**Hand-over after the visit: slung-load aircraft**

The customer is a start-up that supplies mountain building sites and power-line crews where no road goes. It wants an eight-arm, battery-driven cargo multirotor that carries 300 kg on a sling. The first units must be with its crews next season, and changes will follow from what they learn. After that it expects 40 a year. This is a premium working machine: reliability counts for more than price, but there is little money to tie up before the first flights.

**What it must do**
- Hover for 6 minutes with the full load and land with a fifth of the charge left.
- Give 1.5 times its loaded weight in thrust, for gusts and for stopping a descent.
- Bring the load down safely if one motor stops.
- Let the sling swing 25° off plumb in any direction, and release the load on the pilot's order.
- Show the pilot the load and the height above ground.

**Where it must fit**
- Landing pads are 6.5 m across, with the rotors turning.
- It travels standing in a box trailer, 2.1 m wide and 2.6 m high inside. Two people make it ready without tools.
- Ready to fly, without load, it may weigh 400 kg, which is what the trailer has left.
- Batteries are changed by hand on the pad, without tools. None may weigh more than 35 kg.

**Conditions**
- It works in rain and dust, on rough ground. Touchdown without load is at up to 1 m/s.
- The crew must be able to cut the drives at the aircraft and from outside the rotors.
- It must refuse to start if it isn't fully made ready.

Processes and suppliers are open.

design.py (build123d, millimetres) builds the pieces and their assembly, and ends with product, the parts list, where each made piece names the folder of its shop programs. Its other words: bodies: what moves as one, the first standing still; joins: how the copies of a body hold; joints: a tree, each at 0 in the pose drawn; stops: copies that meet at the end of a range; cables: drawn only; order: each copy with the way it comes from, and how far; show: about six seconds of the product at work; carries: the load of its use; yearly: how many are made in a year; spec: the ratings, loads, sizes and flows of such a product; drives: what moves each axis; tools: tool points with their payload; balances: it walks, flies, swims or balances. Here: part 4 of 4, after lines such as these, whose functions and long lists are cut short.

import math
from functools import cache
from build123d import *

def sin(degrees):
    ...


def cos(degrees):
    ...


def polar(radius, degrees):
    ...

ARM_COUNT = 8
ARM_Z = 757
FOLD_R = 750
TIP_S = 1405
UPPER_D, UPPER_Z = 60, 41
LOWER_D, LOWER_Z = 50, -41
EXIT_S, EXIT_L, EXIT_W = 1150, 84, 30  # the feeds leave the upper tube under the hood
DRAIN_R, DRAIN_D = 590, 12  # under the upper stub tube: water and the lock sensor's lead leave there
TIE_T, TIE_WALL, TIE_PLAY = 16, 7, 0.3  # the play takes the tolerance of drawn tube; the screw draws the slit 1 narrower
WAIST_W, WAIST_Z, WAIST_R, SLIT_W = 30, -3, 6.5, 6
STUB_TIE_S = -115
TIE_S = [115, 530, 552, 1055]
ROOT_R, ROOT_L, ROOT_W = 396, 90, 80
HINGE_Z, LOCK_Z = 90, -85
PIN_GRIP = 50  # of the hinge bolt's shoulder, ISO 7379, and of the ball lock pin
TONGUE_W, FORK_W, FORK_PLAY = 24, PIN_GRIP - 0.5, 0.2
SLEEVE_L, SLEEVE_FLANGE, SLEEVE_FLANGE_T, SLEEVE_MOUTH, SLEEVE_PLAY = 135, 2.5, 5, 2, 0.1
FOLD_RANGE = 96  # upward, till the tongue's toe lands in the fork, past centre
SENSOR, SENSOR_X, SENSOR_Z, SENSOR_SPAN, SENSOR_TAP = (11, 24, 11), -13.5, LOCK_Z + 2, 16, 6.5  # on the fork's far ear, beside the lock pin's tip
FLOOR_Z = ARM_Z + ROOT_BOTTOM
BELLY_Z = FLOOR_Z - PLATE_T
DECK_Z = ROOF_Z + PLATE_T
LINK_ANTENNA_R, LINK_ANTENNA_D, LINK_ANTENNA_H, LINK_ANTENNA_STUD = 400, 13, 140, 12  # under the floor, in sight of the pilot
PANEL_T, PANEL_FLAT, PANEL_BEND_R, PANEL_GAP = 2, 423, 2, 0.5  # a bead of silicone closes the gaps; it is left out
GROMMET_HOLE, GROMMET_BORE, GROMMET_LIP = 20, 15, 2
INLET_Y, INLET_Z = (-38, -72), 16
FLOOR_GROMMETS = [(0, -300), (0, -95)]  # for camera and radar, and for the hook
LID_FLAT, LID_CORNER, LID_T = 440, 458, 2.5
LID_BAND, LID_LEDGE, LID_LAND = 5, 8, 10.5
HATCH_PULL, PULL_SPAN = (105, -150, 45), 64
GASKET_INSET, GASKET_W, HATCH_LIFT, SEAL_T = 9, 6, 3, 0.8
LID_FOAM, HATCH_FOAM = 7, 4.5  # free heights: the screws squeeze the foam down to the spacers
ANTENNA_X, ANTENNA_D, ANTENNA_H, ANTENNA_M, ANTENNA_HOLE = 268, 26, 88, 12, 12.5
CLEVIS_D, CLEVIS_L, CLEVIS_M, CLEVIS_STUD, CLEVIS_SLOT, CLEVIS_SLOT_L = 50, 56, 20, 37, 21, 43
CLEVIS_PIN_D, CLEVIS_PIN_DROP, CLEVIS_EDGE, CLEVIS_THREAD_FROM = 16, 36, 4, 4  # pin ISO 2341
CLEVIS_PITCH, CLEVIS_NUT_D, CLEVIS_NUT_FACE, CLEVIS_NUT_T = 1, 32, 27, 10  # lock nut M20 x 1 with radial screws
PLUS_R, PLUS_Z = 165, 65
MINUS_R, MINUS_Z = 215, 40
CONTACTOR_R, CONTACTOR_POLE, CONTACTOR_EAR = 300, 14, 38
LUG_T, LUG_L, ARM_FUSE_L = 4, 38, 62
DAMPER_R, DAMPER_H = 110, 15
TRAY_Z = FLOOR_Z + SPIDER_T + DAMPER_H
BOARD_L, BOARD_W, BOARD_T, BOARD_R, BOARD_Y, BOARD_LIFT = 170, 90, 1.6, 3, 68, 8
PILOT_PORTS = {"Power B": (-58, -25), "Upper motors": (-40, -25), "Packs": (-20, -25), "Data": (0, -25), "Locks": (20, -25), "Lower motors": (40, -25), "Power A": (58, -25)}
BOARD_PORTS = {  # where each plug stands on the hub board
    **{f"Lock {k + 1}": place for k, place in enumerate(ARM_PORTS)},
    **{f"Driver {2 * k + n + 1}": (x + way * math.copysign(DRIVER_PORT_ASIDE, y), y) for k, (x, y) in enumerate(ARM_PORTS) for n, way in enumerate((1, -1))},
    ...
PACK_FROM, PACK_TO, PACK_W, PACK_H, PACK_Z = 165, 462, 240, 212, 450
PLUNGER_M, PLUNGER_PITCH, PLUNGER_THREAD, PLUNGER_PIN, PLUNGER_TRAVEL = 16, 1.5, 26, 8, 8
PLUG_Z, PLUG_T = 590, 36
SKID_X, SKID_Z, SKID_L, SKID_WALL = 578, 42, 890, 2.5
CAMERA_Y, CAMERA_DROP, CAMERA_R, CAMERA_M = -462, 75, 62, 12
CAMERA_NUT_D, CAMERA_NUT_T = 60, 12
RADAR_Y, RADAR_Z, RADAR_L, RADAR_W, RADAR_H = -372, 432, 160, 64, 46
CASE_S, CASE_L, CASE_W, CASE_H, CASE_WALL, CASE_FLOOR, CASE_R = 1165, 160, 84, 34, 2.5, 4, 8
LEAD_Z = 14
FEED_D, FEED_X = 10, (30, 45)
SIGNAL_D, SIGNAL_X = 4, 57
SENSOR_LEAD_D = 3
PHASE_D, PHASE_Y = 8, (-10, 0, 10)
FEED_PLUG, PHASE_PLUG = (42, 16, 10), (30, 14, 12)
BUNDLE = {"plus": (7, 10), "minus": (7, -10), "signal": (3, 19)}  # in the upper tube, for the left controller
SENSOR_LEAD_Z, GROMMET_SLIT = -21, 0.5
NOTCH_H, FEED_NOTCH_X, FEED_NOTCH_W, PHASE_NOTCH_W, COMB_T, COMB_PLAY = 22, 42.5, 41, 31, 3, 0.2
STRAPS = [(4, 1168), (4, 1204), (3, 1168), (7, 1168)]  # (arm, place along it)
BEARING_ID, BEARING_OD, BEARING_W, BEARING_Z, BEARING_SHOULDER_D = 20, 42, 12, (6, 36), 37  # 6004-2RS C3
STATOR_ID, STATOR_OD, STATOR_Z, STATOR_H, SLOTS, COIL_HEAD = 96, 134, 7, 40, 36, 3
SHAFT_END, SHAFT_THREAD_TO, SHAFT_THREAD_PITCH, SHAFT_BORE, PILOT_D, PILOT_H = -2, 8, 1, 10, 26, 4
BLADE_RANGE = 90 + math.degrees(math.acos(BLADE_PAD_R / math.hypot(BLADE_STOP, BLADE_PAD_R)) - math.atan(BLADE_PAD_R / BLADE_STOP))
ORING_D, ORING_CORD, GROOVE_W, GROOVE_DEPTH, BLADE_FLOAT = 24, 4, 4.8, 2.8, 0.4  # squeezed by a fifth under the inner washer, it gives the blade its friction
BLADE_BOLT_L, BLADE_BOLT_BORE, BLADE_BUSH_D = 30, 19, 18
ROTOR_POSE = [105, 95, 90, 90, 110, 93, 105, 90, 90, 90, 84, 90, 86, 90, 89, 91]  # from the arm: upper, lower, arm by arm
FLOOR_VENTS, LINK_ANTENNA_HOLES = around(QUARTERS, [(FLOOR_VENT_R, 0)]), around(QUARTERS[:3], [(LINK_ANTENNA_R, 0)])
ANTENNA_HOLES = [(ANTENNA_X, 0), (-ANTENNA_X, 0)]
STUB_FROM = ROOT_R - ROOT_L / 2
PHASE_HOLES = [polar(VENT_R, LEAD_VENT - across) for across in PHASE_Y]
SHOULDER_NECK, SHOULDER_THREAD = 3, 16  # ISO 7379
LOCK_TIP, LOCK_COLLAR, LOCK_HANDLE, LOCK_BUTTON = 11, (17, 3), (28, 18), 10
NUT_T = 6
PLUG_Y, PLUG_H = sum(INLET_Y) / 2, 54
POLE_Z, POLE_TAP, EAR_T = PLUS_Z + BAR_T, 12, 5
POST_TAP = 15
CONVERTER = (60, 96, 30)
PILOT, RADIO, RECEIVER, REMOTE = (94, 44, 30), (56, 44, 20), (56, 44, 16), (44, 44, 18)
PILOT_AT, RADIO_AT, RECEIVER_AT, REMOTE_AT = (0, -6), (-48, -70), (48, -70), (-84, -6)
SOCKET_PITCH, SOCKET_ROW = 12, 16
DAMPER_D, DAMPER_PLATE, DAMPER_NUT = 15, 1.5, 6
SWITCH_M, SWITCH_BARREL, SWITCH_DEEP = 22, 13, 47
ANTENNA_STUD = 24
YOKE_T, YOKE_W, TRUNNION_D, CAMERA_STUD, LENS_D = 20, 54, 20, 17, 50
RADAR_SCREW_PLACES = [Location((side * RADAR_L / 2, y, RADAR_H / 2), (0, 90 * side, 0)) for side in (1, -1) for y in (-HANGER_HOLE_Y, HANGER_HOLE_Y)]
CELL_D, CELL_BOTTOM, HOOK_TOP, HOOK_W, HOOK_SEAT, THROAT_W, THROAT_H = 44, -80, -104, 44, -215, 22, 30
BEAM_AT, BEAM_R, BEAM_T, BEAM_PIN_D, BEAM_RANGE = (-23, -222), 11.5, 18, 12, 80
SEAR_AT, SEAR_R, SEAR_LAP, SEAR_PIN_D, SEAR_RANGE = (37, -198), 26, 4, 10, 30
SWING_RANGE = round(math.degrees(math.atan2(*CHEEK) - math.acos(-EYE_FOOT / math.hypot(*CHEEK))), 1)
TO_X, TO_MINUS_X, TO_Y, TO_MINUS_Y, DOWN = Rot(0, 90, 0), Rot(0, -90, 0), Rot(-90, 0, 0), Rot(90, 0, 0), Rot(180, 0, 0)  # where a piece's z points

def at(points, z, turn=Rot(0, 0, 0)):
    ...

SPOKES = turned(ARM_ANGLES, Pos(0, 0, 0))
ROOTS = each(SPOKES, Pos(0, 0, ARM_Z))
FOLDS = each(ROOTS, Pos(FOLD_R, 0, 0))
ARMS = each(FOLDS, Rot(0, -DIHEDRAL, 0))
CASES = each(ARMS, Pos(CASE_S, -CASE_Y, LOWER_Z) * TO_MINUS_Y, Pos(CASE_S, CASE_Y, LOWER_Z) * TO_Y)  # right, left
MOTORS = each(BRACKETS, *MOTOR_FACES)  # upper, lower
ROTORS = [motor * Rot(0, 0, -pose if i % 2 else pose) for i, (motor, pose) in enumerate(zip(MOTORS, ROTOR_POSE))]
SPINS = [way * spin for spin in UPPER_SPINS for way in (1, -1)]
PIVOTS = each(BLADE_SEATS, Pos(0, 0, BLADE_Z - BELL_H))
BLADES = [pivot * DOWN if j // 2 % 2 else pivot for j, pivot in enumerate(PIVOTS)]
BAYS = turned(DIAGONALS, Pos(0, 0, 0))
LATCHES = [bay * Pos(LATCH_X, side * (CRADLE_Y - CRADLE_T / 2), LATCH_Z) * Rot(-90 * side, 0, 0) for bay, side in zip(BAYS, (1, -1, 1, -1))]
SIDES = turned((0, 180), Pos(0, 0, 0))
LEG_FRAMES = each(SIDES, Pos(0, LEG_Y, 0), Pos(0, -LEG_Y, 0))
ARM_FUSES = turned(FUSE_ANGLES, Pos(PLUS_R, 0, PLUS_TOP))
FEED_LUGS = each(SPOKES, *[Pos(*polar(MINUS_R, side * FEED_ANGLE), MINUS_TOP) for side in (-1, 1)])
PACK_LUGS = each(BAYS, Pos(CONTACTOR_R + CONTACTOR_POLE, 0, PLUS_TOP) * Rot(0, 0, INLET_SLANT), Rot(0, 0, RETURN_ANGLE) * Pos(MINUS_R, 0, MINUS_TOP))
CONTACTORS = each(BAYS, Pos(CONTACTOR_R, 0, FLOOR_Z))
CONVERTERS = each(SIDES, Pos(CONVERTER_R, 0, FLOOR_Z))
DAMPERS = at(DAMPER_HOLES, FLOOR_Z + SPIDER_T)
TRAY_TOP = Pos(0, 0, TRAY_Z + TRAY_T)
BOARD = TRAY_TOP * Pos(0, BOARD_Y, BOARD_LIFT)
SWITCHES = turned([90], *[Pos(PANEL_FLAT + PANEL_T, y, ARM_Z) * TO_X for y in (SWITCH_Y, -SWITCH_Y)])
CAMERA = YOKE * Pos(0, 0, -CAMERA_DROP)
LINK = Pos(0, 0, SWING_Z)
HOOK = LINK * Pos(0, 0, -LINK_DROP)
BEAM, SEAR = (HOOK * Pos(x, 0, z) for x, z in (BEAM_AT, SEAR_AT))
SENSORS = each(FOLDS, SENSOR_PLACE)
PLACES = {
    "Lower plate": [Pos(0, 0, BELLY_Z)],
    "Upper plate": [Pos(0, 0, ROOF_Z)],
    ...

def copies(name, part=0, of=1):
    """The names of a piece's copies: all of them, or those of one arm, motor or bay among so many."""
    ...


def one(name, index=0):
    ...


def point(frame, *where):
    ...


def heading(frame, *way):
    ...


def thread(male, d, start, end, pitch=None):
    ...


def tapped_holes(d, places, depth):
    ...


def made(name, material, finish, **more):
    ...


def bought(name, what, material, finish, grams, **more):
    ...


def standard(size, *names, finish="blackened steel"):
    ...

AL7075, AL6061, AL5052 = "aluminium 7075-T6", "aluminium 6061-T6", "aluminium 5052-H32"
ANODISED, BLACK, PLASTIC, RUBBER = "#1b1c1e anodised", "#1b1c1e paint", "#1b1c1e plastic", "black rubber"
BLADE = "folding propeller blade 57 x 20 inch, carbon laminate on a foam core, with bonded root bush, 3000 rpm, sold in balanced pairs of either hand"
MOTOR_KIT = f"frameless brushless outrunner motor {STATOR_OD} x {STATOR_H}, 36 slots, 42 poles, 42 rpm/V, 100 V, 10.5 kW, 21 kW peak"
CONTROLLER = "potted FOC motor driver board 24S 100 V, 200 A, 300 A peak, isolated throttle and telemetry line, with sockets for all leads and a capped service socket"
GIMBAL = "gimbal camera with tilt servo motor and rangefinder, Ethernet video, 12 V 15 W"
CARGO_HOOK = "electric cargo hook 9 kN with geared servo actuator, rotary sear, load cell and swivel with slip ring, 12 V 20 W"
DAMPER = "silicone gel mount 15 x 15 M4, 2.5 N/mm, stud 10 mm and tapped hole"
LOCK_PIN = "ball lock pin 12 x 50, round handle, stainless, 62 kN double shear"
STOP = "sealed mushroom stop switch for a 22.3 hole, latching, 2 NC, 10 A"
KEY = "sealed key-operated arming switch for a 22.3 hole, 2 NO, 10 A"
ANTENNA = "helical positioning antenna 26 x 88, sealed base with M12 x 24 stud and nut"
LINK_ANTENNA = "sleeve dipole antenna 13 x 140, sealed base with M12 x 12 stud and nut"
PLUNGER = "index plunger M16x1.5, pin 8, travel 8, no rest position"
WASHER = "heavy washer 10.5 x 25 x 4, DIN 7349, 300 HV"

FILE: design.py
SWITCH_THREAD = [thread(True, SWITCH_M, (0, 0, 4 - SWITCH_BARREL), (0, 0, -0.5), 1.5)]
SWITCH_NUT_THREAD = [thread(False, SWITCH_M, (0, 0, 0), (0, 0, 6), 1.5)]


def shoulder_thread(length):
    return [thread(True, 10, (0, 0, -length - SHOULDER_NECK), (0, 0, -length - SHOULDER_THREAD))]


def post_threads(high):
    return tapped_holes(8, [DOWN, Pos(0, 0, high)], POST_TAP)


PIECES = {
    **made("Lower plate", AL7075, ANODISED), **made("Upper plate", AL7075, ANODISED), **made("Root block", AL7075, ANODISED),
    **made("Side panel", AL5052, ANODISED), **made("Power panel", AL5052, ANODISED), **made("Switch panel", AL5052, ANODISED),
    **made("Lid", "ASA", "#2c2e32 plastic"), **made("Hatch", "ASA", "#2c2e32 plastic"),
    **made("Antenna spacer", AL6061, "aluminium"),
    **made("Load spider", AL7075, "aluminium"), **made("Hook link", "stainless steel 304", "stainless steel"),
    **made("Hook clevis", "stainless steel 304", "stainless steel", threads=[thread(True, CLEVIS_M, (0, 0, CLEVIS_THREAD_FROM), (0, 0, CLEVIS_STUD), CLEVIS_PITCH)]),
    **made("Plus busbar", "copper", "tin"), **made("Minus busbar", "copper", "tin"),
    **made("Avionics tray", "phenolic laminate", PLASTIC), **made("Hub board", "FR4", "green"),
    **made("Left cradle half", AL5052, ANODISED), **made("Right cradle half", AL5052, ANODISED), **made("Radar hanger", AL5052, ANODISED),
    **made("Pack rail", "acetal (POM)", PLASTIC), **made("Plunger boss", AL6061, ANODISED, threads=[thread(False, PLUNGER_M, (0, 0, 0), (0, 0, PLUNGER_THREAD), PLUNGER_PITCH)]),
    **made("Camera nut", AL6061, "aluminium", threads=[thread(False, CAMERA_M, (0, 0, 0), (0, 0, CAMERA_NUT_T))]),
    **made("Leg socket", AL6061, ANODISED), **made("Leg", AL6061, ANODISED), **made("Crossbar clamp", AL6061, ANODISED), **made("Crossbar", AL6061, ANODISED),
    **made("Skid tee", AL6061, ANODISED), **made("Skid", AL7075, ANODISED),
    **made("Upper stub tube", AL7075, ANODISED), **made("Lower stub tube", AL7075, ANODISED), **made("Upper arm tube", AL7075, ANODISED), **made("Lower arm tube", AL7075, ANODISED),
    **made("Upper sleeve", AL7075, "aluminium"), **made("Lower sleeve", AL7075, "aluminium"), **made("Spine", AL6061, "aluminium"),
    **made("Fork knuckle", AL7075, ANODISED), **made("Tongue knuckle", AL7075, ANODISED),
    **made("Tie", AL6061, ANODISED), **made("Controller carrier", AL6061, ANODISED), **made("Hood", AL5052, ANODISED),
    **made("Right controller case", AL6061, ANODISED), **made("Left controller case", AL6061, ANODISED), **made("Controller lid", AL5052, ANODISED),
    **made("Feed grommet", "rubber", RUBBER), **made("Phase grommet", "rubber", RUBBER), **made("Motor grommet", "rubber", RUBBER), **made("Root grommet", "rubber", RUBBER),
    **made("Motor bracket", AL6061, "aluminium"), **made("Motor base", AL6061, ANODISED), **made("Motor bell", AL6061, ANODISED), **made("Bearing spacer", AL6061, "aluminium"),
    **made("Motor shaft", "stainless steel 420", "stainless steel", threads=[thread(True, BEARING_ID, (0, 0, SHAFT_END), (0, 0, SHAFT_THREAD_TO), SHAFT_THREAD_PITCH)]),
    **made("Propeller hub", AL7075, ANODISED), **made("Propeller cap", AL7075, ANODISED), **made("Friction washer", "acetal (POM)", PLASTIC),
    **standard("ISO7380 M3x16", "Sensor screw"), **standard("ISO7380 M5x12", "Rail screw"), **standard(f"ORING {ORING_D}x{ORING_CORD}", "Friction ring", finish=RUBBER),
    **standard("ISO7380 M3x6", "Board screw"), **standard("ISO7380 M4x8", "Converter screw", "Tray screw", "Panel screw", "Hood screw"), **standard("ISO7380 M4x10", "Pull screw"),
    **standard("ISO7380 M4x14", "Lid screw", "Hatch screw"), **standard("ISO7380 M5x8", "Cradle screw", "Hanger screw"), **standard("ISO7380 M5x10", "Radar screw"),
    **standard("ISO7380 M6x16", "Spider screw"), **standard("ISO7380 M6x40", "Crossbar bolt"), **standard("ISO7380 M6x60", "Gear bolt"),
    **standard("ISO7380 M8x12", "Terminal screw", finish="zinc steel"), **standard("ISO7380 M8x16", "Upper root screw", "Lower root screw", "Post screw"), **standard("ISO7380 M8x25", "Leg screw"),
    **standard("ISO4762 M5x10", "Contactor screw"), **standard("ISO4762 M5x45", "Case screw"), **standard("ISO4762 M6x16", "Motor screw"),
    **standard("ISO4762 M6x30", "Tie screw", "Carrier screw"), **standard("ISO4762 M6x35", "Bracket screw"), **standard("ISO4762 M6x45", "Propeller screw"), **standard("ISO4762 M6x80", "Cross bolt"),
    **standard("ISO7040 M6", "Gear nut"), **standard("ISO7040 M10", "Hinge nut", "Blade nut"), **standard("NYLON M4", "Sealing washer", finish=PLASTIC),
    **standard("BEARING 6004", "Bearing outer ring", "Bearing inner ring", finish="steel"),
    **bought("Clockwise blade", BLADE, "carbon laminate", "#3e4146 plastic", 300), **bought("Anticlockwise blade", BLADE, "carbon laminate", "#3e4146 plastic", 300),
    **bought("Blade bush", BLADE, "stainless steel", "stainless steel", 14),
    **bought("Blade bolt", "shoulder screw 12 f9 x 30, M10, ISO 7379, 12.9", "alloy steel 12.9", "blackened steel", 49, threads=shoulder_thread(BLADE_BOLT_L)),
    **bought("Blade washer", WASHER, "steel", "blackened steel", 12.7), **bought("Hinge washer", WASHER, "steel", "blackened steel", 12.7),
    **bought("Spring pin", "slotted spring pin ISO 8752 8 x 16, heavy duty, 42.76 kN", "spring steel", "blackened steel", 3.4),
    **bought("Hinge bolt", "shoulder screw 12 f9 x 50, M10, ISO 7379, 12.9", "alloy steel 12.9", "blackened steel", 67, threads=shoulder_thread(PIN_GRIP)),
    **bought("Lock pin", LOCK_PIN, "stainless steel 304", "stainless steel", 67), **bought("Lock pin handle", LOCK_PIN, "PA6", PLASTIC, 11.5),
    **bought("Lock pin button", LOCK_PIN, "aluminium", ANODISED, 1.5),
    **bought("Lock sensor", "flat inductive proximity sensor, sealed, 4 mm range, NPN, 12 V 0.1 W", "PBT", PLASTIC, 6),
    **bought("Plunger body", PLUNGER, "zinc steel", "zinc steel", 35, threads=[thread(True, PLUNGER_M, (0, 0, -1), (0, 0, -PLUNGER_THREAD), PLUNGER_PITCH)]),
    **bought("Plunger pin", PLUNGER, "steel pin, blackened, with a pa6 knob", "black", 35),
    **bought("Shaft nut", "slotted lock nut KM4 M20 x 1, DIN 981, with locking patch", "steel", "steel", 19, threads=[thread(False, BEARING_ID, (0, 0, 0), (0, 0, NUT_T), SHAFT_THREAD_PITCH)]),
    **bought("Support ring", "support washer 20 x 28 x 2, DIN 988", "spring steel", "steel", 5),
    **bought("Hinge bush", "wrapped composite bush 12 x 14 x 12", "mild steel strip with sintered bronze and PTFE lining", "tin-plated steel", 3.7),

    **bought("Clevis nut", "precision lock nut M20 x 1, 32 x 10, radial screws", "alloy steel 42CrMo4", "blackened steel", 36,
             threads=[thread(False, CLEVIS_M, (0, 0, 0), (0, 0, CLEVIS_NUT_T), CLEVIS_PITCH)]),
    **bought("Clevis pin", "clevis pin ISO2341 B 16 x 60, 4 mm cross hole, zinc-plated", "free-cutting steel", "zinc steel", 110),
    **bought("Clevis washer", "support washer 16 x 22 x 1.5, DIN 988", "spring steel", "steel", 2),
    **bought("R clip", "R-clip 4 mm, DIN 11024", "spring steel", "zinc steel", 16, flexible=True),
    **bought("Lid spacer", "plain aluminium spacer 10 x 4.3 x 5", "aluminium", "aluminium", 0.9),
    **bought("Hatch spacer", "plain aluminium spacer 10 x 4.3 x 3", "aluminium", "aluminium", 0.5),
    **bought("Hatch standoff", "male-female hexagon standoff M4 x 8 + 6", "brass", "brass", 3,
             threads=[thread(True, 4, (0, 0, 0), (0, 0, -6)), thread(False, 4, (0, 0, LID_LEDGE), (0, 0, 0.8))]),
    **bought("Board standoff", "brass spacer M3 x 8, tapped through", "brass", "brass", 1.4, threads=tapped_holes(3, [Pos(0, 0, BOARD_LIFT)], BOARD_LIFT)),
    **bought("Upper tube plug", "rubber end plug for tube 60 x 2", "rubber EPDM", RUBBER, 30),
    **bought("Lower tube plug", "rubber end plug for tube 50 x 2", "rubber EPDM", RUBBER, 22),
    **bought("Foot", "rubber skid shoe for 40 tube, 50 x 60, with a sole of 22", "rubber EPDM", RUBBER, 130),
    **bought("Panel grommet", "rubber grommet for a 20 mm hole, 20 x 15, 2 mm panel", "rubber", RUBBER, 2, flexible=True),
    **bought("Plate grommet", "low-lip cable grommet for a 20 hole in 5 mm plate", "rubber", RUBBER, 2.5, flexible=True),
    **bought("Edge trim", "rubber grommet strip for a 2 mm edge", "rubber EPDM", RUBBER, 2, flexible=True),
    **bought("Drain grommet", "rubber grommet for a 12 hole in a 2 mm wall, bore 9", "rubber EPDM", RUBBER, 0.3, flexible=True),
    **bought("Strap", "cable tie 9 x 650, natural", "PA6", "#d5d7d0 plastic", 9, flexible=True),
    **bought("Lid gasket", f"self-adhesive EPDM foam strip {GASKET_W} x {LID_FOAM}", "foam", RUBBER, 14), **bought("Hatch gasket", f"self-adhesive soft EPDM foam strip {GASKET_W} x {HATCH_FOAM}", "foam", RUBBER, 5),
    **bought("Hatch vent", "push-in membrane vent for a 12.5 hole", "PA6", PLASTIC, 4), **bought("Floor vent", "push-in membrane vent for a 12.5 hole in 5 mm plate", "PA6", PLASTIC, 4),
    **bought("Hatch pull", "bridge handle, 64 between M4 inserts", "PA6", PLASTIC, 12, threads=tapped_holes(4, at([(-PULL_SPAN / 2, 0), (PULL_SPAN / 2, 0)], 0, DOWN), 10)),
    **bought("Antenna", ANTENNA, "ASA", PLASTIC, 35, threads=[thread(True, ANTENNA_M, (0, 0, 0), (0, 0, -ANTENNA_STUD), 1)]),
    **bought("Antenna nut", ANTENNA, "brass", "brass", 5, threads=[thread(False, ANTENNA_M, (0, 0, 0), (0, 0, 4), 1)]),
    **bought("Link antenna", LINK_ANTENNA, "TPU", PLASTIC, 25, threads=[thread(True, ANTENNA_M, (0, 0, 0), (0, 0, -LINK_ANTENNA_STUD), 1)]),
    **bought("Link antenna nut", LINK_ANTENNA, "brass", "brass", 5, threads=[thread(False, ANTENNA_M, (0, 0, 0), (0, 0, 4), 1)]),
    **bought("Motor stator", MOTOR_KIT, "electrical steel and copper", "copper", 2130), **bought("Motor rotor", MOTOR_KIT, "steel and NdFeB magnets", "steel", 740),
    **bought("Speed controller", CONTROLLER, "FR4", "green", 350), **bought("Service plug", CONTROLLER, "PA6", "#d9b93a plastic", 12),
    **bought("Feed plug", "keyed latching plug, two poles 25 mm2 and a signal pair, 150 V 300 A", "PA6", PLASTIC, 42),
    **bought("Phase plug", "keyed latching plug, three poles 16 mm2, 150 V 300 A", "PA6", PLASTIC, 29),
    **bought("Battery pack", "high-rate lithium battery pack 24S, 89 V 65 Ah, 600 A continuous, 1000 A for 10 s, with fuse, protection board and thermistors", "lithium pouch cells in a case", PLASTIC, 30000),
    **bought("Pack plug", "anti-spark battery plug, two shrouded poles, touch-proof, 150 V 600 A continuous, 1000 A for 10 s, keyed and latching", "PA6", "#a01c1c plastic", 300),
    **bought("Contactor", "sealed DC contactor 600 A 200 V, 1000 A for 10 s, with precharge, auxiliary contact and isolated voltage sensor, coil 12 V 2 W", "PA6-GF30", PLASTIC, 460,
             threads=tapped_holes(8, at([(-CONTACTOR_POLE, 0), (CONTACTOR_POLE, 0)], POLE_Z), POLE_TAP)),
    **bought("Main fuse", "bolt-down fuse 600 A 150 V DC", "copper", "tin", 110),
    **bought("Arm fuse", "cable limiter fuse 250 A 150 V DC, M8 tang, crimp barrel 25 mm2", "copper", "tin", 40),
    **bought("Feed lug", "heavy crimp ring terminal 25 mm2, M8, palm 19 x 4", "copper, tinned", "tin", 14), **bought("Pack lug", "bare ring terminal 70 mm2, M8", "copper, tinned", "tin", 26),
    **bought("Plus post", "busbar standoff insulator 22 x 65, M8 inserts", "PBT-GF30", "red plastic", 52, threads=post_threads(PLUS_Z)),
    **bought("Minus post", "busbar standoff insulator 22 x 40, M8 inserts", "PBT-GF30", PLASTIC, 35, threads=post_threads(MINUS_Z)),
    **bought("DC converter", "isolated DC converter 60-110 V to 12 V 150 W, with input fuse", "aluminium", "aluminium", 260),
    **bought("Damper foot", DAMPER, "zinc steel", "zinc steel", 2.9, threads=[thread(True, 4, (0, 0, 0), (0, 0, -10))]),
    **bought("Damper rubber", DAMPER, "silicone", RUBBER, 2.2, flexible=True),
    **bought("Damper top", DAMPER, "zinc steel", "zinc steel", 2.6, threads=tapped_holes(4, [Pos(0, 0, DAMPER_H)], DAMPER_NUT)),
    **bought("Flight controller", "flight controller with three inertial units, barometer and compass, 16 motor lines, CAN, two supply inputs, 5 V 4 W", "aluminium", "orange paint", 95),
    **bought("Radio", "command and video radio, two antenna sockets, Ethernet and serial, 12 V 8 W", "aluminium", BLACK, 70),
    **bought("Remote stop receiver", "radio remote stop receiver, two channels, each with an NC relay 2 A, 12 V 1 W", "aluminium", BLACK, 55),
    **bought("Positioning receiver", "dual-antenna RTK positioning receiver, 5 V 1.5 W", "aluminium", BLACK, 50),
    **bought("Stop button", STOP, "PA6", "red plastic", 28, threads=SWITCH_THREAD), **bought("Stop button nut", STOP, "PA6", "grey plastic", 4, threads=SWITCH_NUT_THREAD),
    **bought("Stop button contacts", STOP, "PA6", "grey plastic", 28),
    **bought("Arming switch", KEY, "zinc alloy", "chrome", 36, threads=SWITCH_THREAD), **bought("Arming switch nut", KEY, "PA6", "grey plastic", 3, threads=SWITCH_NUT_THREAD),
    **bought("Arming switch contacts", KEY, "PA6", "grey plastic", 20),
    **bought("Camera yoke", GIMBAL, "aluminium", BLACK, 420, threads=[thread(True, CAMERA_M, (0, 0, 0), (0, 0, CAMERA_STUD))]),
    **bought("Camera head", GIMBAL, "aluminium", BLACK, 650), **bought("Camera lens", GIMBAL, "glass", "#0c1410 plastic", 15),
    **bought("Radar altimeter", "radar altimeter 24 GHz, CAN, 12 V 4 W", "ASA", PLASTIC, 380, threads=tapped_holes(5, RADAR_SCREW_PLACES, 10)),
    **bought("Load cell", CARGO_HOOK, "stainless steel", "stainless steel", 700), **bought("Hook body", CARGO_HOOK, "aluminium", BLACK, 750),
    **bought("Hook beam", CARGO_HOOK, "stainless steel", "stainless steel", 210), **bought("Hook latch", CARGO_HOOK, "stainless steel", "stainless steel", 110),
}

ARM_NUMBERS, MOTOR_NUMBERS = range(ARM_COUNT), range(len(MOTORS))


def case_of(i):
    return one("Left controller case" if i % 2 else "Right controller case", i // 2)


def blade_of(j):
    return one("Anticlockwise blade" if SPINS[j // 2] > 0 else "Clockwise blade", j // 4 * 2 + j % 2)


def rotor_of(i):
    return f"{'lower' if i % 2 else 'upper'} rotor {i // 2 + 1}"


def ties_of(k):
    return range(ARM_COUNT + k * len(TIE_S), ARM_COUNT + (k + 1) * len(TIE_S))


def straps_of(k):
    return [n for n, (arm, _) in enumerate(STRAPS) if arm == k]


ON_ARM = ["Tongue knuckle", "Hinge bush", "Upper arm tube", "Lower arm tube", "Upper tube plug", "Spine", "Edge trim", "Controller carrier", "Carrier screw",
          "Right controller case", "Left controller case", "Controller lid", "Feed grommet", "Phase grommet", "Speed controller", "Service plug", "Feed plug", "Phase plug", "Case screw",
          "Hood", "Hood screw", "Motor bracket", "Bracket screw", "Motor base", "Motor screw", "Motor grommet", "Motor stator", "Bearing outer ring"]
ON_ROTOR = ["Motor bell", "Motor rotor", "Motor shaft", "Bearing inner ring", "Bearing spacer", "Support ring", "Shaft nut", "Propeller hub", "Propeller cap", "Propeller screw",
            "Friction ring", "Friction washer", "Blade bolt", "Blade washer", "Blade nut"]
BODIES = {"frame": ["Lower plate-1"], "camera": ["Camera head-1", "Camera lens-1"], "hook link": ["Hook link-1", "Clevis pin-2", "Clevis washer-2", "R clip-2"], "load cell": ["Load cell-1"],
          "hook": ["Hook body-1"], "hook beam": ["Hook beam-1"], "hook latch": ["Hook latch-1"]}
LOWER_PINS, UPPER_PINS, CLEVIS_DOWEL = copies("Spring pin", 0, 2), copies("Spring pin", 1, 2), copies("Spring pin")[-1]
# Screws in tapped metal go in with medium thread locker, the bearings' outer rings with retaining compound.
JOINS = [*[[piece, "Upper plate-1", "glue"] for name in ("Lid gasket", "Lid spacer", "Antenna spacer") for piece in copies(name)],
         *[[piece, "Lid-1", "glue"] for name in ("Hatch gasket", "Hatch spacer") for piece in copies(name)],
         ["Camera lens-1", "Camera head-1", "glue"], *[[f"{name} contacts-1", f"{name}-1", "press"] for name in ("Stop button", "Arming switch")],
         *[[one(name), "Avionics tray-1", "glue"] for name in ("Flight controller", "Radio", "Positioning receiver", "Remote stop receiver")],
         *[[vent, "Hatch-1", "glue"] for vent in copies("Hatch vent")], *[[one("Pack plug", n), one("Battery pack", n), "press"] for n in range(len(BAYS))],
         *[[left, right, "weld"] for left, right in zip(copies("Left cradle half"), copies("Right cradle half"))],
         *[[boss, one("Right cradle half" if n % 2 else "Left cradle half", n), "weld"] for n, boss in enumerate(copies("Plunger boss"))],
         *[[vent, "Lower plate-1", "glue"] for vent in copies("Floor vent")], [CLEVIS_DOWEL, "Hook clevis-1", "press"], [CLEVIS_DOWEL, "Lower plate-1", "press"],
         *[[pin, holder, "press"] for pins, plate in ((LOWER_PINS, "Lower plate-1"), (UPPER_PINS, "Upper plate-1")) for n, pin in enumerate(pins) for holder in (plate, one("Root block", n // 2))],
         *[[foot, one("Skid", n // 2), "press"] for n, foot in enumerate(copies("Foot"))]]
JOINTS = [
    {"name": "camera tilt", "type": "hinge", "on": "frame", "moves": "camera", "at": point(CAMERA, 0, 0, 0), "axis": [1, 0, 0], "range": [0, 90]},
    {"name": "hook swing", "type": "hinge", "on": "frame", "moves": "hook link", "at": point(LINK, 0, 0, 0), "axis": [0, 1, 0], "range": [-SWING_RANGE, SWING_RANGE], "holds_by": "load"},
    {"name": "hook trail", "type": "hinge", "on": "hook link", "moves": "load cell", "at": point(HOOK, 0, 0, 0), "axis": [1, 0, 0], "range": [-SWING_RANGE, SWING_RANGE], "holds_by": "load"},
    {"name": "hook swivel", "type": "hinge", "on": "load cell", "moves": "hook", "at": point(HOOK, 0, 0, HOOK_TOP), "axis": [0, 0, 1], "holds_by": "load"},
    {"name": "hook release", "type": "hinge", "on": "hook", "moves": "hook latch", "at": point(SEAR, 0, 0, 0), "axis": [0, -1, 0], "range": [0, SEAR_RANGE]},
    {"name": "hook beam", "type": "hinge", "on": "hook", "moves": "hook beam", "at": point(BEAM, 0, 0, 0), "axis": [0, 1, 0], "range": [0, BEAM_RANGE],
     "after": {"hook release": SEAR_RANGE}, "holds_by": ["Hook latch-1", "Hook beam-1"]}]
DRIVES = [{"joint": "camera tilt", "by": ["Camera yoke-1", "Camera head-1"], "rated": 0.6, "peak": 1, "speed": 60},
          {"joint": "hook release", "by": ["Hook body-1", "Hook latch-1"], "rated": 20, "peak": 35, "speed": 35}]
STOPS = [{"joint": joint, "at": angle, "between": pair} for joint, angles, pair in (
    ("hook swing", (-SWING_RANGE, SWING_RANGE), ["Hook link-1", "Hook clevis-1"]), ("hook trail", (-SWING_RANGE, SWING_RANGE), ["Load cell-1", "Hook link-1"]),
    ("hook beam", (0, BEAM_RANGE), ["Hook beam-1", "Hook body-1"])) for angle in angles]

for n, place in enumerate(LATCHES):
    latch = f"pack latch {n + 1}"
    BODIES[latch] = [one("Plunger pin", n)]
    JOINTS.append({"name": latch, "type": "slide", "on": "frame", "moves": latch, "at": point(place, 0, 0, PLUNGER_THREAD), "axis": heading(place, 0, 0, 1), "range": [0, PLUNGER_TRAVEL]})

LOCK_OUT, LOCK_PARTS = PIN_GRIP, ("Lock pin", "Lock pin handle", "Lock pin button")

for k in ARM_NUMBERS:
    arm, fold, lock = f"arm {k + 1}", f"fold {k + 1}", f"lock {k + 1}"
    BODIES[arm] = [*(c for name in ON_ARM for c in copies(name, k, ARM_COUNT)), *(one(name, ARM_COUNT + k) for name in ("Upper sleeve", "Lower sleeve", "Lower tube plug")),
                   *(one(name, n) for name in ("Tie", "Tie screw") for n in ties_of(k)), *(one("Strap", n) for n in straps_of(k))]
    BODIES[lock] = [one(name, k) for name in LOCK_PARTS]
    JOINTS += [{"name": lock, "type": "slide", "on": "frame", "moves": lock, "at": point(FOLDS[k], 0, 0, LOCK_Z), "axis": heading(FOLDS[k], 0, 1, 0),
                "range": [0, LOCK_OUT], "comes_out": True},
               {"name": fold, "type": "hinge", "on": "frame", "moves": arm, "at": point(FOLDS[k], 0, 0, HINGE_Z), "axis": heading(FOLDS[k], 0, -1, 0),
                "range": [0, FOLD_RANGE], "after": {lock: LOCK_OUT}, "holds_by": [one("Lock pin", k), one("Tongue knuckle", k)]}]
    STOPS += [{"joint": fold, "at": angle, "between": [one("Tongue knuckle", k), one("Fork knuckle", k)]} for angle in JOINTS[-1]["range"]]
    JOINS += [[bush, one("Tongue knuckle", k), "press"] for bush in copies("Hinge bush", k, ARM_COUNT)]
    JOINS += [[trim, one("Upper arm tube", k), "glue"] for trim in copies("Edge trim", k, ARM_COUNT)]
    JOINS += [[one(name, k), one("Upper stub tube", k), "glue"] for name in ("Root grommet", "Drain grommet")]
    JOINS += [[one(plug, n), one(pipe, k), "press"] for plug, n, pipe in (
        ("Upper tube plug", k, "Upper arm tube"), ("Lower tube plug", k, "Lower stub tube"), ("Lower tube plug", ARM_COUNT + k, "Lower arm tube"))]
    JOINS += [[one("Strap", n), one("Hood", k), "tie"] for n in straps_of(k)]
    for level in ("Upper", "Lower"):
        stub, outer = one(f"{level} stub tube", k), one(f"{level} arm tube", k)
        inner_sleeve, outer_sleeve = one(f"{level} sleeve", k), one(f"{level} sleeve", ARM_COUNT + k)
        JOINS += [[stub, one("Root block", k), "glue"], [inner_sleeve, stub, "glue"], [inner_sleeve, one("Fork knuckle", k), "glue"], [one("Tie", k), stub, "clamp"],
                  [outer_sleeve, outer, "glue"], [outer_sleeve, one("Tongue knuckle", k), "glue"], [one("Spine", k), outer, "glue"],
                  *[[clamp, outer, "clamp"] for clamp in (*(one("Tie", n) for n in ties_of(k)), *copies("Controller carrier", k, ARM_COUNT), one("Motor bracket", k))]]

for i in MOTOR_NUMBERS:
    rotor, up = rotor_of(i), heading(ARMS[i // 2], 0, 0, 1)
    BODIES[rotor] = [c for name in ON_ROTOR for c in copies(name, i, len(MOTORS))]
    JOINTS.append({"name": rotor, "type": "hinge", "on": f"arm {i // 2 + 1}", "moves": rotor, "at": point(MOTORS[i], 0, 0, STATOR_Z + STATOR_H / 2), "axis": up})
    DRIVES.append({"joint": rotor, "by": [one("Motor stator", i), one("Motor rotor", i)], "rated": 42, "peak": 66, "speed": 3000 * 6})
    JOINS += [*[[one(name, i), case_of(i), "glue"] for name in ("Speed controller", "Feed grommet", "Phase grommet")],
              *[[one(name, i), one("Speed controller", i), "press"] for name in ("Service plug", "Feed plug", "Phase plug")],
              *[[one(name, i), one("Motor base", i), "glue"] for name in ("Motor stator", "Motor grommet")], [one("Motor rotor", i), one("Motor bell", i), "glue"],
              [one("Motor shaft", i), one("Motor bell", i), "press"],
              *[[ring, one("Motor base", i), "glue"] for ring in copies("Bearing outer ring", i, len(MOTORS))],
              *[[ring, one("Motor shaft", i), "press"] for ring in copies("Bearing inner ring", i, len(MOTORS))]]
    for j in (2 * i, 2 * i + 1):
        blade = f"blade {j + 1}"
        BODIES[blade] = [blade_of(j), one("Blade bush", j)]
        JOINTS.append({"name": blade, "type": "hinge", "on": rotor, "moves": blade, "at": point(PIVOTS[j], 0, 0, 0), "axis": up,
                       "range": [-round(BLADE_RANGE, 1), round(BLADE_RANGE, 1)], "holds_by": [one("Friction washer", 2 * j), blade_of(j)]})
        STOPS += [{"joint": blade, "at": angle, "between": [blade_of(j), one("Propeller hub", i)]} for angle in JOINTS[-1]["range"]]

# ---------------------------------------------------------------- order of assembly

X, Y, Z, BACK, RIGHT, UNDER = (1, 0, 0), (0, 1, 0), (0, 0, 1), (-1, 0, 0), (0, -1, 0), (0, 0, -1)


def put(names, travel, way=Z):
    """Steps that bring these copies in from a direction of their own; those that come the same way share a step."""
    steps = {}
    for name in copies(names) if isinstance(names, str) else names:
        piece, _, number = name.rpartition("-")
        direction = heading(PLACES[piece][int(number) - 1], *way)
        steps.setdefault(tuple(round(v, 4) + 0 for v in direction), {"put": [], "from": direction, "travel": travel})["put"].append(name)
    return list(steps.values())


def bring(group, steps, frame, way, travel):
    """Builds a group aside, and puts it in as one."""
    return [{"group": group, "steps": steps}, {"put": ["@" + group], "from": heading(frame, *way), "travel": travel}]


def first(*names):
    return [{"put": list(names)}]


def stub_steps(k):
    return [*first(one("Root block", k)), *put(LOWER_PINS[2 * k:2 * k + 2], 20), *put([one("Upper stub tube", k)], ROOT_L + 10, X), *put([one("Drain grommet", k)], 15, RIGHT),
            *put([one("Lower stub tube", k)], ROOT_L + 10, X), *put(copies("Cross bolt", k, ARM_COUNT), 90), *put([one("Lower tube plug", k)], 25),
            *put([one("Tie", k)], 130, X), *put([one("Fork knuckle", k)], 30, X), *put([one("Upper sleeve", k), one("Lower sleeve", k)], SLEEVE_L + 15, UNDER), *put([one("Tie screw", k)], 60),
            *put([one("Lock sensor", k)], 20), *put(copies("Sensor screw", k, ARM_COUNT), 25)]


def motor_steps(i):
    outer, inner = copies("Bearing outer ring", i, len(MOTORS)), copies("Bearing inner ring", i, len(MOTORS))
    bell = [*first(one("Motor bell", i)), *put([one("Motor rotor", i)], 45, UNDER), *put([one("Motor shaft", i)], 75)]
    return [*first(one("Motor base", i)), *put([outer[0], inner[0]], 30, UNDER), *put([one("Bearing spacer", i)], 35), *put([outer[1], inner[1]], 20),
            *put([one("Motor grommet", i)], 10, UNDER), *put([one("Motor stator", i)], 50), *put([one("Support ring", i)], 10),
            *bring(f"bell {i + 1}", bell, MOTORS[i], Z, 60), *put([one("Shaft nut", i)], 15, UNDER)]


def controller_steps(i):
    return [*first(case_of(i)), *put([one("Speed controller", i)], 50, UNDER), *put([one("Service plug", i)], 25),
            *put([one("Feed grommet", i), one("Phase grommet", i)], NOTCH_H + 5, RIGHT), *put([one("Controller lid", i)], 10, UNDER)]


def arm_steps(k):
    def mine(name):
        return copies(name, k, ARM_COUNT)

    near, far = mine("Hinge bush")
    steps = [*first(one("Tongue knuckle", k)), *put([far], TONGUE_W + 10, UNDER), *put([near], 20), *put([one("Upper sleeve", ARM_COUNT + k), one("Lower sleeve", ARM_COUNT + k)], SLEEVE_L + 15, UNDER),
             *put(mine("Upper arm tube") + mine("Lower arm tube"), SLEEVE_L, X), *put(mine("Spine"), UPPER_D),
             *put([one("Upper tube plug", k), one("Lower tube plug", ARM_COUNT + k)], 25)]  # their chamfers lead the clamps onto the tubes
    for n, s in zip(ties_of(k), TIE_S):
        steps += put([one("Tie", n)], TIP_S - s + TIE_T, X)
    for clamp in mine("Controller carrier") + mine("Motor bracket"):
        steps += put([clamp], TIP_S - CASE_S + CASE_L / 2 + TIE_T, X)
    steps += put([one("Tie screw", n) for n in ties_of(k)] + mine("Carrier screw") + mine("Bracket screw"), 60) + put(mine("Edge trim"), 15, RIGHT)
    for i in (2 * k, 2 * k + 1):
        steps += bring(f"controller {i + 1}", controller_steps(i), CASES[i], Z, 20) + bring(f"motor {i + 1}", motor_steps(i), MOTORS[i], Z, 20)
    steps += put(mine("Case screw"), 60) + put(mine("Motor screw"), 80) + put(mine("Phase plug"), 25) + put(mine("Feed plug"), 40) + put(mine("Hood"), 80) + put(mine("Hood screw"), 15)
    return steps + [{"put": [one("Strap", n)], "in_place": "tied"} for n in straps_of(k)]


def feed_steps(k):
    """An arm's leads are drawn through the stub as it is hung, and bolted to the rings through the open top."""
    ways = (("Root grommet", 0, 170), ("Feed lug", 50, 45), ("Arm fuse", 20, 25))  # up from its place, and inward
    return [{"put": copies(name, k, ARM_COUNT), "path": [point(SPOKES[k], *move) for move in ((0, 0, lift), (-inward, 0, 0), (0, 0, 100)) if any(move)]} for name, lift, inward in ways]


def propeller_steps(i):
    def mine(name):
        return copies(name, i, len(MOTORS))

    washers = mine("Friction washer")
    steps = [*first(*mine("Propeller hub")), *put(mine("Friction ring"), 10), *put(mine("Blade bolt"), 60), *put(washers[::2], 45)]
    steps += [{"put": BODIES[f"blade {j + 1}"], "from": heading(ROTORS[i], *Z), "travel": 45} for j in (2 * i, 2 * i + 1)]
    steps += put(washers[1::2], 30) + put(mine("Propeller cap"), 25) + put(mine("Blade washer"), 20) + put(mine("Blade nut"), 20)
    return bring(f"propeller {i + 1}", steps, ROTORS[i], Z, 20) + put(mine("Propeller screw"), 50)


def trestle_steps(n, right, left):
    """Two legs on their crossbar."""
    steps = first(one("Crossbar", n))
    for leg in (right, left):
        parts = [*first(one("Leg", leg)), *put([one("Crossbar clamp", leg)], 380, UNDER), *put([one("Skid tee", leg)], 70, UNDER), *put([one("Leg socket", leg)], 80)]
        steps += bring(f"leg {leg + 1}", parts, LEG_FRAMES[leg], X, 60)
    return steps


def cradle_steps(n):
    """It comes in along its diagonal, beside the leg, and is lifted to the plate."""
    halves = [*first(one("Left cradle half", n)), *put([one("Right cradle half", n)], 20, RIGHT), *put([one("Plunger boss", n)], 10)]
    return [{"group": f"cradle {n + 1}", "steps": halves}, {"put": [f"@cradle {n + 1}"], "path": [point(BAYS[n], *move) for move in ((0, 0, -20), (0, 30 * (-1) ** n, 0), (500, 0, 0))]}]


WORLD = Pos(0, 0, 0)
GEAR_STEPS = [*first("Skid-1"), *bring("rear trestle", trestle_steps(0, 0, 3), WORLD, Y, 340), *bring("front trestle", trestle_steps(1, 1, 2), WORLD, RIGHT, 340),
              *put(["Skid-2"], SKID_L, X), *put("Gear bolt", 70), *put("Crossbar bolt", 50), *put("Gear nut", 20), *put("Foot", 70)]
TRAY_STEPS = [*first("Avionics tray-1"), *put("Board standoff", 10), *put(copies("Board screw", 0, 2), 10), *put("Hub board", 10), *put(copies("Board screw", 1, 2), 10),
              *put(["Flight controller-1", "Radio-1", "Positioning receiver-1", "Remote stop receiver-1"], 20)]
SWITCH_STEPS = [*first("Switch panel-1"), *put(["Stop button-1", "Arming switch-1"], 20), *put(["Stop button nut-1", "Arming switch nut-1"], 20),
                *put(["Stop button contacts-1", "Arming switch contacts-1"], 10, UNDER)]
ORDER = [
    *first("Lower plate-1"), *put("Plate grommet", 15), *put("Floor vent", 15), *put("Load spider", 20), *put("Spider screw", 25),
    *bring("clevis", [*first("Hook clevis-1"), *put([CLEVIS_DOWEL], 45)], WORLD, UNDER, 50), *put("Clevis nut", 20),
    *[step for k in ARM_NUMBERS for step in bring(f"stub {k + 1}", stub_steps(k), WORLD, Z, 30)], *put("Lower root screw", 25),
    *put(copies("Plus post") + copies("Minus post") + copies("Contactor") + copies("DC converter"), 150), *put(copies("Post screw", 0, 2), 25), *put("Contactor screw", 150), *put("Converter screw", 150),
    *put("Pack rail", 50, UNDER), *put("Rail screw", 50), *bring("landing gear", GEAR_STEPS, WORLD, UNDER, 30), *[step for screw in copies("Leg screw") for step in put([screw], 90)],
    *put(["Minus busbar-1", "Plus busbar-1"], 110), *put(copies("Post screw", 1, 2), 110), *put("Pack lug", 110), *put("Main fuse", 90), *put(copies("Terminal screw", 2, 3), 110),
    *put("Link antenna", 20), *put("Link antenna nut", 150),
    *[step for n in range(len(DAMPERS)) for step in put([one(name, n) for name in ("Damper foot", "Damper rubber", "Damper top")], 130)],
    *bring("avionics", TRAY_STEPS, WORLD, Z, 120), *put("Tray screw", 120),
    *put(copies("Side panel") + copies("Power panel"), 60, X), *bring("switches", SWITCH_STEPS, WORLD, Y, 70), *put("Panel screw", 20), *put("Panel grommet", 15),
    *put("Upper plate", 20), *put("Upper root screw", 25), *put(UPPER_PINS, 20), *put(copies("Lid spacer") + copies("Hatch standoff") + copies("Antenna spacer"), 15), *put("Lid gasket", 15),
    *put("Hook link", 50, UNDER), *put(["Clevis pin-1"], 70), *put(["Clevis washer-1"], 20), *put(["R clip-1"], 50, BACK),
    *put(["Load cell-1", "Hook body-1", "Hook beam-1", "Hook latch-1"], 50, UNDER), *put(["Clevis pin-2"], 70), *put(["Clevis washer-2"], 20), *put(["R clip-2"], 50, BACK),
    *[step for n in range(len(BAYS)) for step in cradle_steps(n)],
    *put("Cradle screw", 20), *put("Radar hanger", 20, UNDER), *put("Hanger screw", 20), *put("Radar altimeter", 60, UNDER), *put("Radar screw", 15),
    *put(["Camera yoke-1", "Camera head-1"], 30, UNDER), *put("Camera lens", 15), *put("Camera nut", 20),
    *[step for k in ARM_NUMBERS for step in bring(f"outer arm {k + 1}", arm_steps(k), FOLDS[k], X, 40)], *put("Hinge bolt", 75), *put("Hinge washer", 20), *put("Hinge nut", 20),
    *[step for k in ARM_NUMBERS for step in put([one(name, k) for name in LOCK_PARTS], PIN_GRIP + LOCK_TIP + 5)],
    *[step for k in ARM_NUMBERS for step in feed_steps(k)], *put(copies("Terminal screw", 0, 3) + copies("Terminal screw", 1, 3), 120),
    *bring("lid", [*first("Lid-1"), *put(copies("Hatch gasket") + copies("Hatch spacer"), 10)], WORLD, Z, 30), *put(copies("Sealing washer", 0, 2), 5), *put("Lid screw", 20),
    *put("Antenna", 30), *[{"put": [nut], "path": [(0, 0, -12), (-x / 2, 0, 0), (0, 0, 100)]} for nut, (x, _) in zip(copies("Antenna nut"), ANTENNA_HOLES)],
    *bring("hatch", [*first("Hatch-1"), *put(copies("Hatch vent") + copies("Hatch pull"), 15), *put("Pull screw", 15)], WORLD, Z, 20),
    *put(copies("Sealing washer", 1, 2), 5), *put("Hatch screw", 20),
    *put("Battery pack", 320, X), *[step for n in range(len(BAYS)) for step in put([one("Plunger body", n), one("Plunger pin", n)], 40)], *put("Pack plug", 30, X),
    *[step for i in MOTOR_NUMBERS for step in propeller_steps(i)],
]


# ---------------------------------------------------------------- cables
#
# Rails
#   89 V bus:   four packs in parallel, 600 A each and 1000 A for 10 s, by a plug, 70 mm2 leads, a contactor and a 600 A fuse each to the plus ring; returns to the minus ring.
#               Hover with 300 kg takes about 1600 A; the flight controller limits bursts to 4000 A and 10 s.
#   Flight 12 V:  two 150 W converters, fed ahead of the contactors from packs 1 and 3, joined by diodes on the hub board; 2.2 A. It never leaves the hub.
#   Payload 12 V: from the first converter alone, ahead of its diode, with a fuse for each outlet; 3.4 A. A short there leaves the flight rail on the second.
#   5 V:        two fused regulators on the hub board, one to each supply input of the flight controller; 1.2 A with the positioning receiver.
# Loads
#   16 motors:       each has its own driver under the arm's hood (200 A, 300 A peak), fed from the rings by two 25 mm2 leads through its own 250 A fuse; three 16 mm2 phase leads.
#                    The drivers read the rotor's angle from the back EMF; orders and telemetry go by a screened pair from that driver's own plug on the hub board.
#   4 contactors:    each has its own fused coil output and voltage input on the hub board, and holds itself in by its auxiliary contact.
#                    Their 12 V comes by two channels, each through stop button, key switch and remote stop receiver: any of the three cuts all drives, no single plug does.
#                    The key alone closes none. The flight controller does, on the pilot's order, if all eight arms are locked and that pack is within 1 V of the others.
#   8 lock sensors:  payload 12 V and an input of the flight controller, one lead each.
#   camera, radar, hook (servo and load cell; through the swivel's slip ring): payload 12 V and CAN at 250 kbit/s, one lead each. Video goes to the radio by an Ethernet lead.
#   radio:           flight 12 V and a serial line of its own to the flight controller; a coaxial lead to the link antenna at each side.
#   remote stop receiver: flight 12 V from both stop channels; a coaxial lead to the rear link antenna. Its transmitter stays with the crew, outside the rotors.
#   flight controller: seven leads to the hub board; the positioning receiver hangs on it, with a coaxial lead to each antenna on the lid.

RED, DARK = "red rubber", "black rubber"
LAY_FROM, LAY_TO, LAY_R, LAY_TURNS = 200, 860, 21, 3  # the leads lie in an open helix there, which pays out as the arm folds
PLUG_TOP = BOARD_T + 9
HARNESS_Z = 800


def via(body, frame, where, way):
    return [body, point(frame, *where), heading(frame, *way)]


def fixed(where, way, frame=WORLD):
    return via("frame", frame, where, way)


def cable(d, finish, *through):
    return {"d": d, "finish": finish, "through": list(through)}


def from_board(port):
    return fixed((*BOARD_PORTS[port], PLUG_TOP), Z, BOARD)


def over_board(port, target, z=HARNESS_Z, reach=45):
    """Where a lead from that plug has turned level, toward a point of the hub."""
    start = (BOARD * Pos(*BOARD_PORTS[port])).position
    way = Vector(target[0] - start.X, target[1] - start.Y).normalized()
    return fixed((start.X + reach * way.X, start.Y + reach * way.Y, z), way)


def along_arm(k, side, core, exit_s, exit_z, case_x):
    """From the stub's mouth to the feed plug of the controller on that side (1: left)."""
    arm, (y, z), case = f"arm {k + 1}", BUNDLE[core], CASES[2 * k + (side > 0)]
    y *= side
    lay, start = [], 90 - side * {"signal": 20, "plus": 75, "minus": 145}[core]
    for n in range(3 * LAY_TURNS + 1):
        angle, pitch = start + 120 * n, (LAY_TO - LAY_FROM) / LAY_TURNS
        way = X if n in (0, 3 * LAY_TURNS) else (pitch / math.tau, *polar(LAY_R, angle + 90))
        lay.append(via(arm, ARMS[k], (LAY_FROM + n * pitch / 3, LAY_R * cos(angle), UPPER_Z + LAY_R * sin(angle)), way))
    return [fixed((STUB_FROM, y, UPPER_Z + z), X, ROOTS[k]), fixed((FOLD_R - SLEEVE_L, y, UPPER_Z + z), X, ROOTS[k]), via(arm, ARMS[k], (SLEEVE_L, y, UPPER_Z + z), X), *lay,
            via(arm, ARMS[k], (exit_s - 62, y, UPPER_Z + z), X), via(arm, ARMS[k], (exit_s, side * (UPPER_D / 2 - 1), exit_z), (1, side * 0.7, -0.05)),
            via(arm, case, (case_x, -side * (CASE_W / 2 + FEED_PLUG[2]), LEAD_Z), (0.5, side, 0))]


def phase_lead(i, n):
    arm, across, vent = f"arm {i // 2 + 1}", PHASE_Y[n], PHASE_HOLES[n]
    return cable(PHASE_D, DARK, via(arm, CASES[i], (CASE_L / 2 + PHASE_PLUG[2], across, LEAD_Z), X), via(arm, CASES[i], (CASE_L / 2 + 18, across, LEAD_Z), X),
                 via(arm, MOTORS[i], (*vent, 0 if i % 2 else -UPPER_D), Z), via(arm, MOTORS[i], (*vent, STATOR_Z - COIL_HEAD), Z))

def sensor_lead(k):
    """Through the stub, out of its drain and round the lower tube."""
    port, z = f"Lock {k + 1}", UPPER_Z + SENSOR_LEAD_Z
    approach = point(ROOTS[k], MINUS_R + 40, 0, z + 10)
    return cable(SENSOR_LEAD_D, DARK, from_board(port), over_board(port, approach, HARNESS_Z - 10), fixed(approach, heading(ROOTS[k], *X)),
                 fixed((STUB_FROM, 0, z), X, ROOTS[k]), fixed((DRAIN_R - 30, 0, z + 2), X, ROOTS[k]), fixed((DRAIN_R, 0, UPPER_Z - UPPER_D / 2), UNDER, ROOTS[k]),
                 fixed((STUB_TIE_S, -WAIST_W / 2 - 8, WAIST_Z - 3), (1, -0.3, -0.1), FOLDS[k]), fixed((-60, -FORK_W / 2 - 8, LOWER_Z - 10), (1, 0, -1.2), FOLDS[k]),
                 fixed((-SENSOR[0] / 2, 0, SENSOR[2] / 2), X, SENSORS[k]))


CABLES = [phase_lead(i, n) for i in MOTOR_NUMBERS for n in range(len(PHASE_Y))] + [sensor_lead(k) for k in ARM_NUMBERS]
for i in MOTOR_NUMBERS:
    k, side, port, barrel = i // 2, -(-1) ** i, f"Driver {i + 1}", (FEED_D + 2) / 2
    approach = point(ROOTS[k], MINUS_R + 40, side * 3, UPPER_Z + BUNDLE["signal"][1])
    CABLES += [cable(FEED_D, RED, fixed((ARM_FUSE_L, 0, barrel), X, ARM_FUSES[i]), *along_arm(k, side, "plus", EXIT_S + 6, UPPER_Z + 6, FEED_X[1])),
               cable(FEED_D, DARK, fixed((LUG_L, 0, barrel), X, FEED_LUGS[i]), *along_arm(k, side, "minus", EXIT_S - 6, UPPER_Z - 6, FEED_X[0])),
               cable(SIGNAL_D, DARK, from_board(port), over_board(port, approach), fixed(approach, heading(ROOTS[k], *X)), *along_arm(k, side, "signal", EXIT_S + 28, UPPER_Z + 4, SIGNAL_X))]

PACK_LEAD_D = GROMMET_BORE - 1
for n, bay in enumerate(BAYS):
    for y, finish, lug in zip(INLET_Y, (RED, DARK), PACK_LUGS[2 * n:]):
        x, z = PACK_TO + PLUG_T / 2, ARM_Z + INLET_Z
        CABLES.append(cable(PACK_LEAD_D, finish, fixed((x, y, PLUG_Z + PLUG_H), Z, bay), fixed((x, y, z - 52), Z, bay), fixed((x - 52, y, z), BACK, bay), fixed((PANEL_FLAT - 6, y, z), BACK, bay),
                            fixed((LUG_L, 0, GROMMET_BORE / 2 + 0.5), BACK, lug)))
    port, crossing = f"Contactor {n + 1}", point(bay, PLUS_R, 30, HARNESS_Z - 15)
    CABLES.append(cable(4, DARK, from_board(port), over_board(port, crossing, HARNESS_Z - 15, 25), fixed(crossing, heading(bay, *X)),
                        fixed((CONTACTOR_R - 30, 26, POLE_Z + FLOOR_Z + 12), (1, 0, -0.6), bay), fixed((0, 20, POLE_Z - 8), UNDER, CONTACTORS[n])))

for n, converter in enumerate(CONVERTERS):
    top, port = CONVERTER[2], f"Supply {n + 1}"
    for x, finish, lug in zip((15, -15), (RED, DARK), PACK_LUGS[4 * n:]):
        CABLES.append(cable(3, finish, fixed((14, -9.5, LUG_T / 2), RIGHT, lug), fixed((x - 30, 115, top + 12), (0.3, -1, 0), converter), fixed((x, 40, top), UNDER, converter)))
    crossing = point(SIDES[n], MINUS_R, 32, HARNESS_Z - 15)
    CABLES.append(cable(5, DARK, from_board(port), over_board(port, crossing, HARNESS_Z - 15, 35), fixed(crossing, heading(SIDES[n], *X)), fixed((-15, 34, top), UNDER, converter)))

for name, switch in zip(("Stop", "Key"), SWITCHES):
    for channel, aside in (("A", -10), ("B", 10)):
        port, back = f"{name} {channel}", point(switch, 0, aside, -SWITCH_DEEP)
        CABLES.append(cable(4, DARK, from_board(port), over_board(port, back, HARNESS_Z - 15, 30), fixed((back[0], MINUS_R, HARNESS_Z - 15), Y), fixed(back, Y)))


def socket(place, size, column, row, way):
    return fixed((place[0] + column * SOCKET_PITCH, place[1] + row * SOCKET_ROW, size[2]), way, TRAY_TOP)


def arch(start, end, high):
    """A short lead between two sockets that look up."""
    a, b = Vector(start[1]), Vector(end[1])
    return start, fixed(((a.X + b.X) / 2, (a.Y + b.Y) / 2, max(a.Z, b.Z) + high), (b.X - a.X, b.Y - a.Y, 0)), end


for (x, _), column in zip(ANTENNA_HOLES, (1, -1)):
    CABLES.append(cable(3, DARK, socket(RECEIVER_AT, RECEIVER, column, -1, Z), fixed((x / 2 + column * SOCKET_PITCH, RECEIVER_AT[1] / 2, HARNESS_Z + 6), (x, -RECEIVER_AT[1], 0)),
                        fixed((0.85 * x, 0, HARNESS_Z + 6), (x, 0, 0)), fixed((x, 0, DECK_Z + LID_LAND + LID_T - ANTENNA_STUD), Z)))

COAX_Z = HARNESS_Z - 22
for (x, y), start in zip(LINK_ANTENNA_HOLES, (socket(RADIO_AT, RADIO, 1, -1, Z), socket(REMOTE_AT, REMOTE, -1, 1, Z), socket(RADIO_AT, RADIO, -1, -1, Z))):
    way = Vector(x / 2 - start[1][0], y / 2 - start[1][1]).normalized()
    CABLES.append(cable(3, DARK, start, fixed((start[1][0] + 30 * way.X, start[1][1] + 30 * way.Y, COAX_Z), way), fixed((0.55 * x, 0.55 * y, COAX_Z), (x, y, 0)),
                        fixed((0.85 * x, 0.85 * y, COAX_Z), (x, y, 0)), fixed((x, y, BELLY_Z + LINK_ANTENNA_STUD), UNDER)))

CABLES += [*(cable(4, DARK, *arch(from_board(port), socket(PILOT_AT, PILOT, n - len(PILOT_PORTS) // 2, 1, UNDER), 17)) for n, port in enumerate(PILOT_PORTS)),
           *(cable(4, DARK, *arch(from_board(f"Remote {channel}"), socket(REMOTE_AT, REMOTE, column, 1, UNDER), high)) for channel, column, high in (("A", 1, 44), ("B", 0, 32))),
           cable(4, DARK, *arch(from_board("Radio"), socket(RADIO_AT, RADIO, -1, 1, UNDER), 40)),
           cable(4, DARK, *arch(socket(RECEIVER_AT, RECEIVER, 0, 1, Z), socket(PILOT_AT, PILOT, 2, -1, UNDER), 20))]

FRONT_HOLE, HOOK_HOLE = FLOOR_GROMMETS


def through_front(x, y, z):
    """Level over the rings, and down through the front grommet."""
    y += FRONT_HOLE[1]
    return fixed((x, y + 60, z), RIGHT), fixed((x, y, FLOOR_Z + 40), UNDER), fixed((x, y, BELLY_Z - 4), UNDER)


def to_camera(x):
    return fixed((x, CAMERA_Y + 110, BELLY_Z - 40), RIGHT), fixed((x, CAMERA_Y + YOKE_W / 2, BELLY_Z - 7), RIGHT)


CABLES += [cable(5, DARK, from_board("Camera"), over_board("Camera", FRONT_HOLE, HARNESS_Z - 6, 35), *through_front(-3, -2, HARNESS_Z - 12), *to_camera(-3)),
           cable(5, DARK, socket(RADIO_AT, RADIO, 0, -1, Z), fixed((RADIO_AT[0] + 10, RADIO_AT[1] - 55, HARNESS_Z - 12), (0.3, -1, 0)), *through_front(3, -2, HARNESS_Z - 12), *to_camera(3)),
           cable(5, DARK, from_board("Radar"), over_board("Radar", FRONT_HOLE, HARNESS_Z - 14, 35), *through_front(0, 3.5, HARNESS_Z - 19), fixed((0, RADAR_Y + 10, RADAR_Z + RADAR_H), UNDER)),
           cable(5, DARK, from_board("Hook"), over_board("Hook", HOOK_HOLE, HARNESS_Z - 20, 35), fixed((0, HOOK_HOLE[1], TRAY_Z + 20), UNDER), fixed((0, HOOK_HOLE[1], BELLY_Z - 20), UNDER),
                 via("load cell", HOOK, (0, HOOK_HOLE[1] + 10, CELL_BOTTOM + 20), (0, 0.6, -1)), via("load cell", HOOK, (0, -CELL_D / 2, CELL_BOTTOM + 15), (0, 1, 0.4)))]


def spin(turns, parked=False):
    """Parked rotors stand across their arms."""
    return {rotor_of(i): SPINS[i] * 360 * turns + parked * (90 - ROTOR_POSE[i]) for i in MOTOR_NUMBERS}


SHOW = [
    {"move": {**spin(2), "hook trail": 20, "hook swing": 10}, "seconds": 0.9, "steady": True},
    {"move": {**spin(5), "camera tilt": 90, "hook trail": 0, "hook swing": 0}, "seconds": 1.1, "steady": True},
    {"move": {**spin(7), "hook release": SEAR_RANGE}, "seconds": 0.9, "steady": True},
    {"move": {**spin(8), "hook beam": BEAM_RANGE}, "seconds": 0.4, "steady": True},
    {"move": {**spin(9, parked=True), "camera tilt": 0, "hook beam": 0}, "seconds": 0.8},
    {"move": {**{f"blade {j + 1}": -88 if j % 2 else 88 for j in range(len(BLADES))}, **{f"lock {k + 1}": LOCK_OUT for k in ARM_NUMBERS}, "hook release": 0}, "seconds": 0.9},
    {"move": {f"fold {k + 1}": FOLD_RANGE for k in ARM_NUMBERS}, "seconds": 1.6},
]
PAYLOAD_KG = 300

product = {
    "name": "Eight-arm heavy-lift cargo multirotor",
    "yearly": 40,
    "pieces": PIECES,
    "bodies": BODIES,
    "joins": JOINS,
    "joints": JOINTS,
    "stops": STOPS,
    "drives": DRIVES,
    "tools": [{"on": "Hook beam-1", "at": point(HOOK, 0, 0, HOOK_SEAT), "payload_kg": PAYLOAD_KG}],
    "carries": [{"on": ["Hook beam-1"], "newtons": round(PAYLOAD_KG * 9.81)}],
    "balances": True,
    "cables": CABLES,
    "order": ORDER,
    "show": SHOW,
    "spec": {"grams": 300000, "volts": 89, "watts": 141000},
}
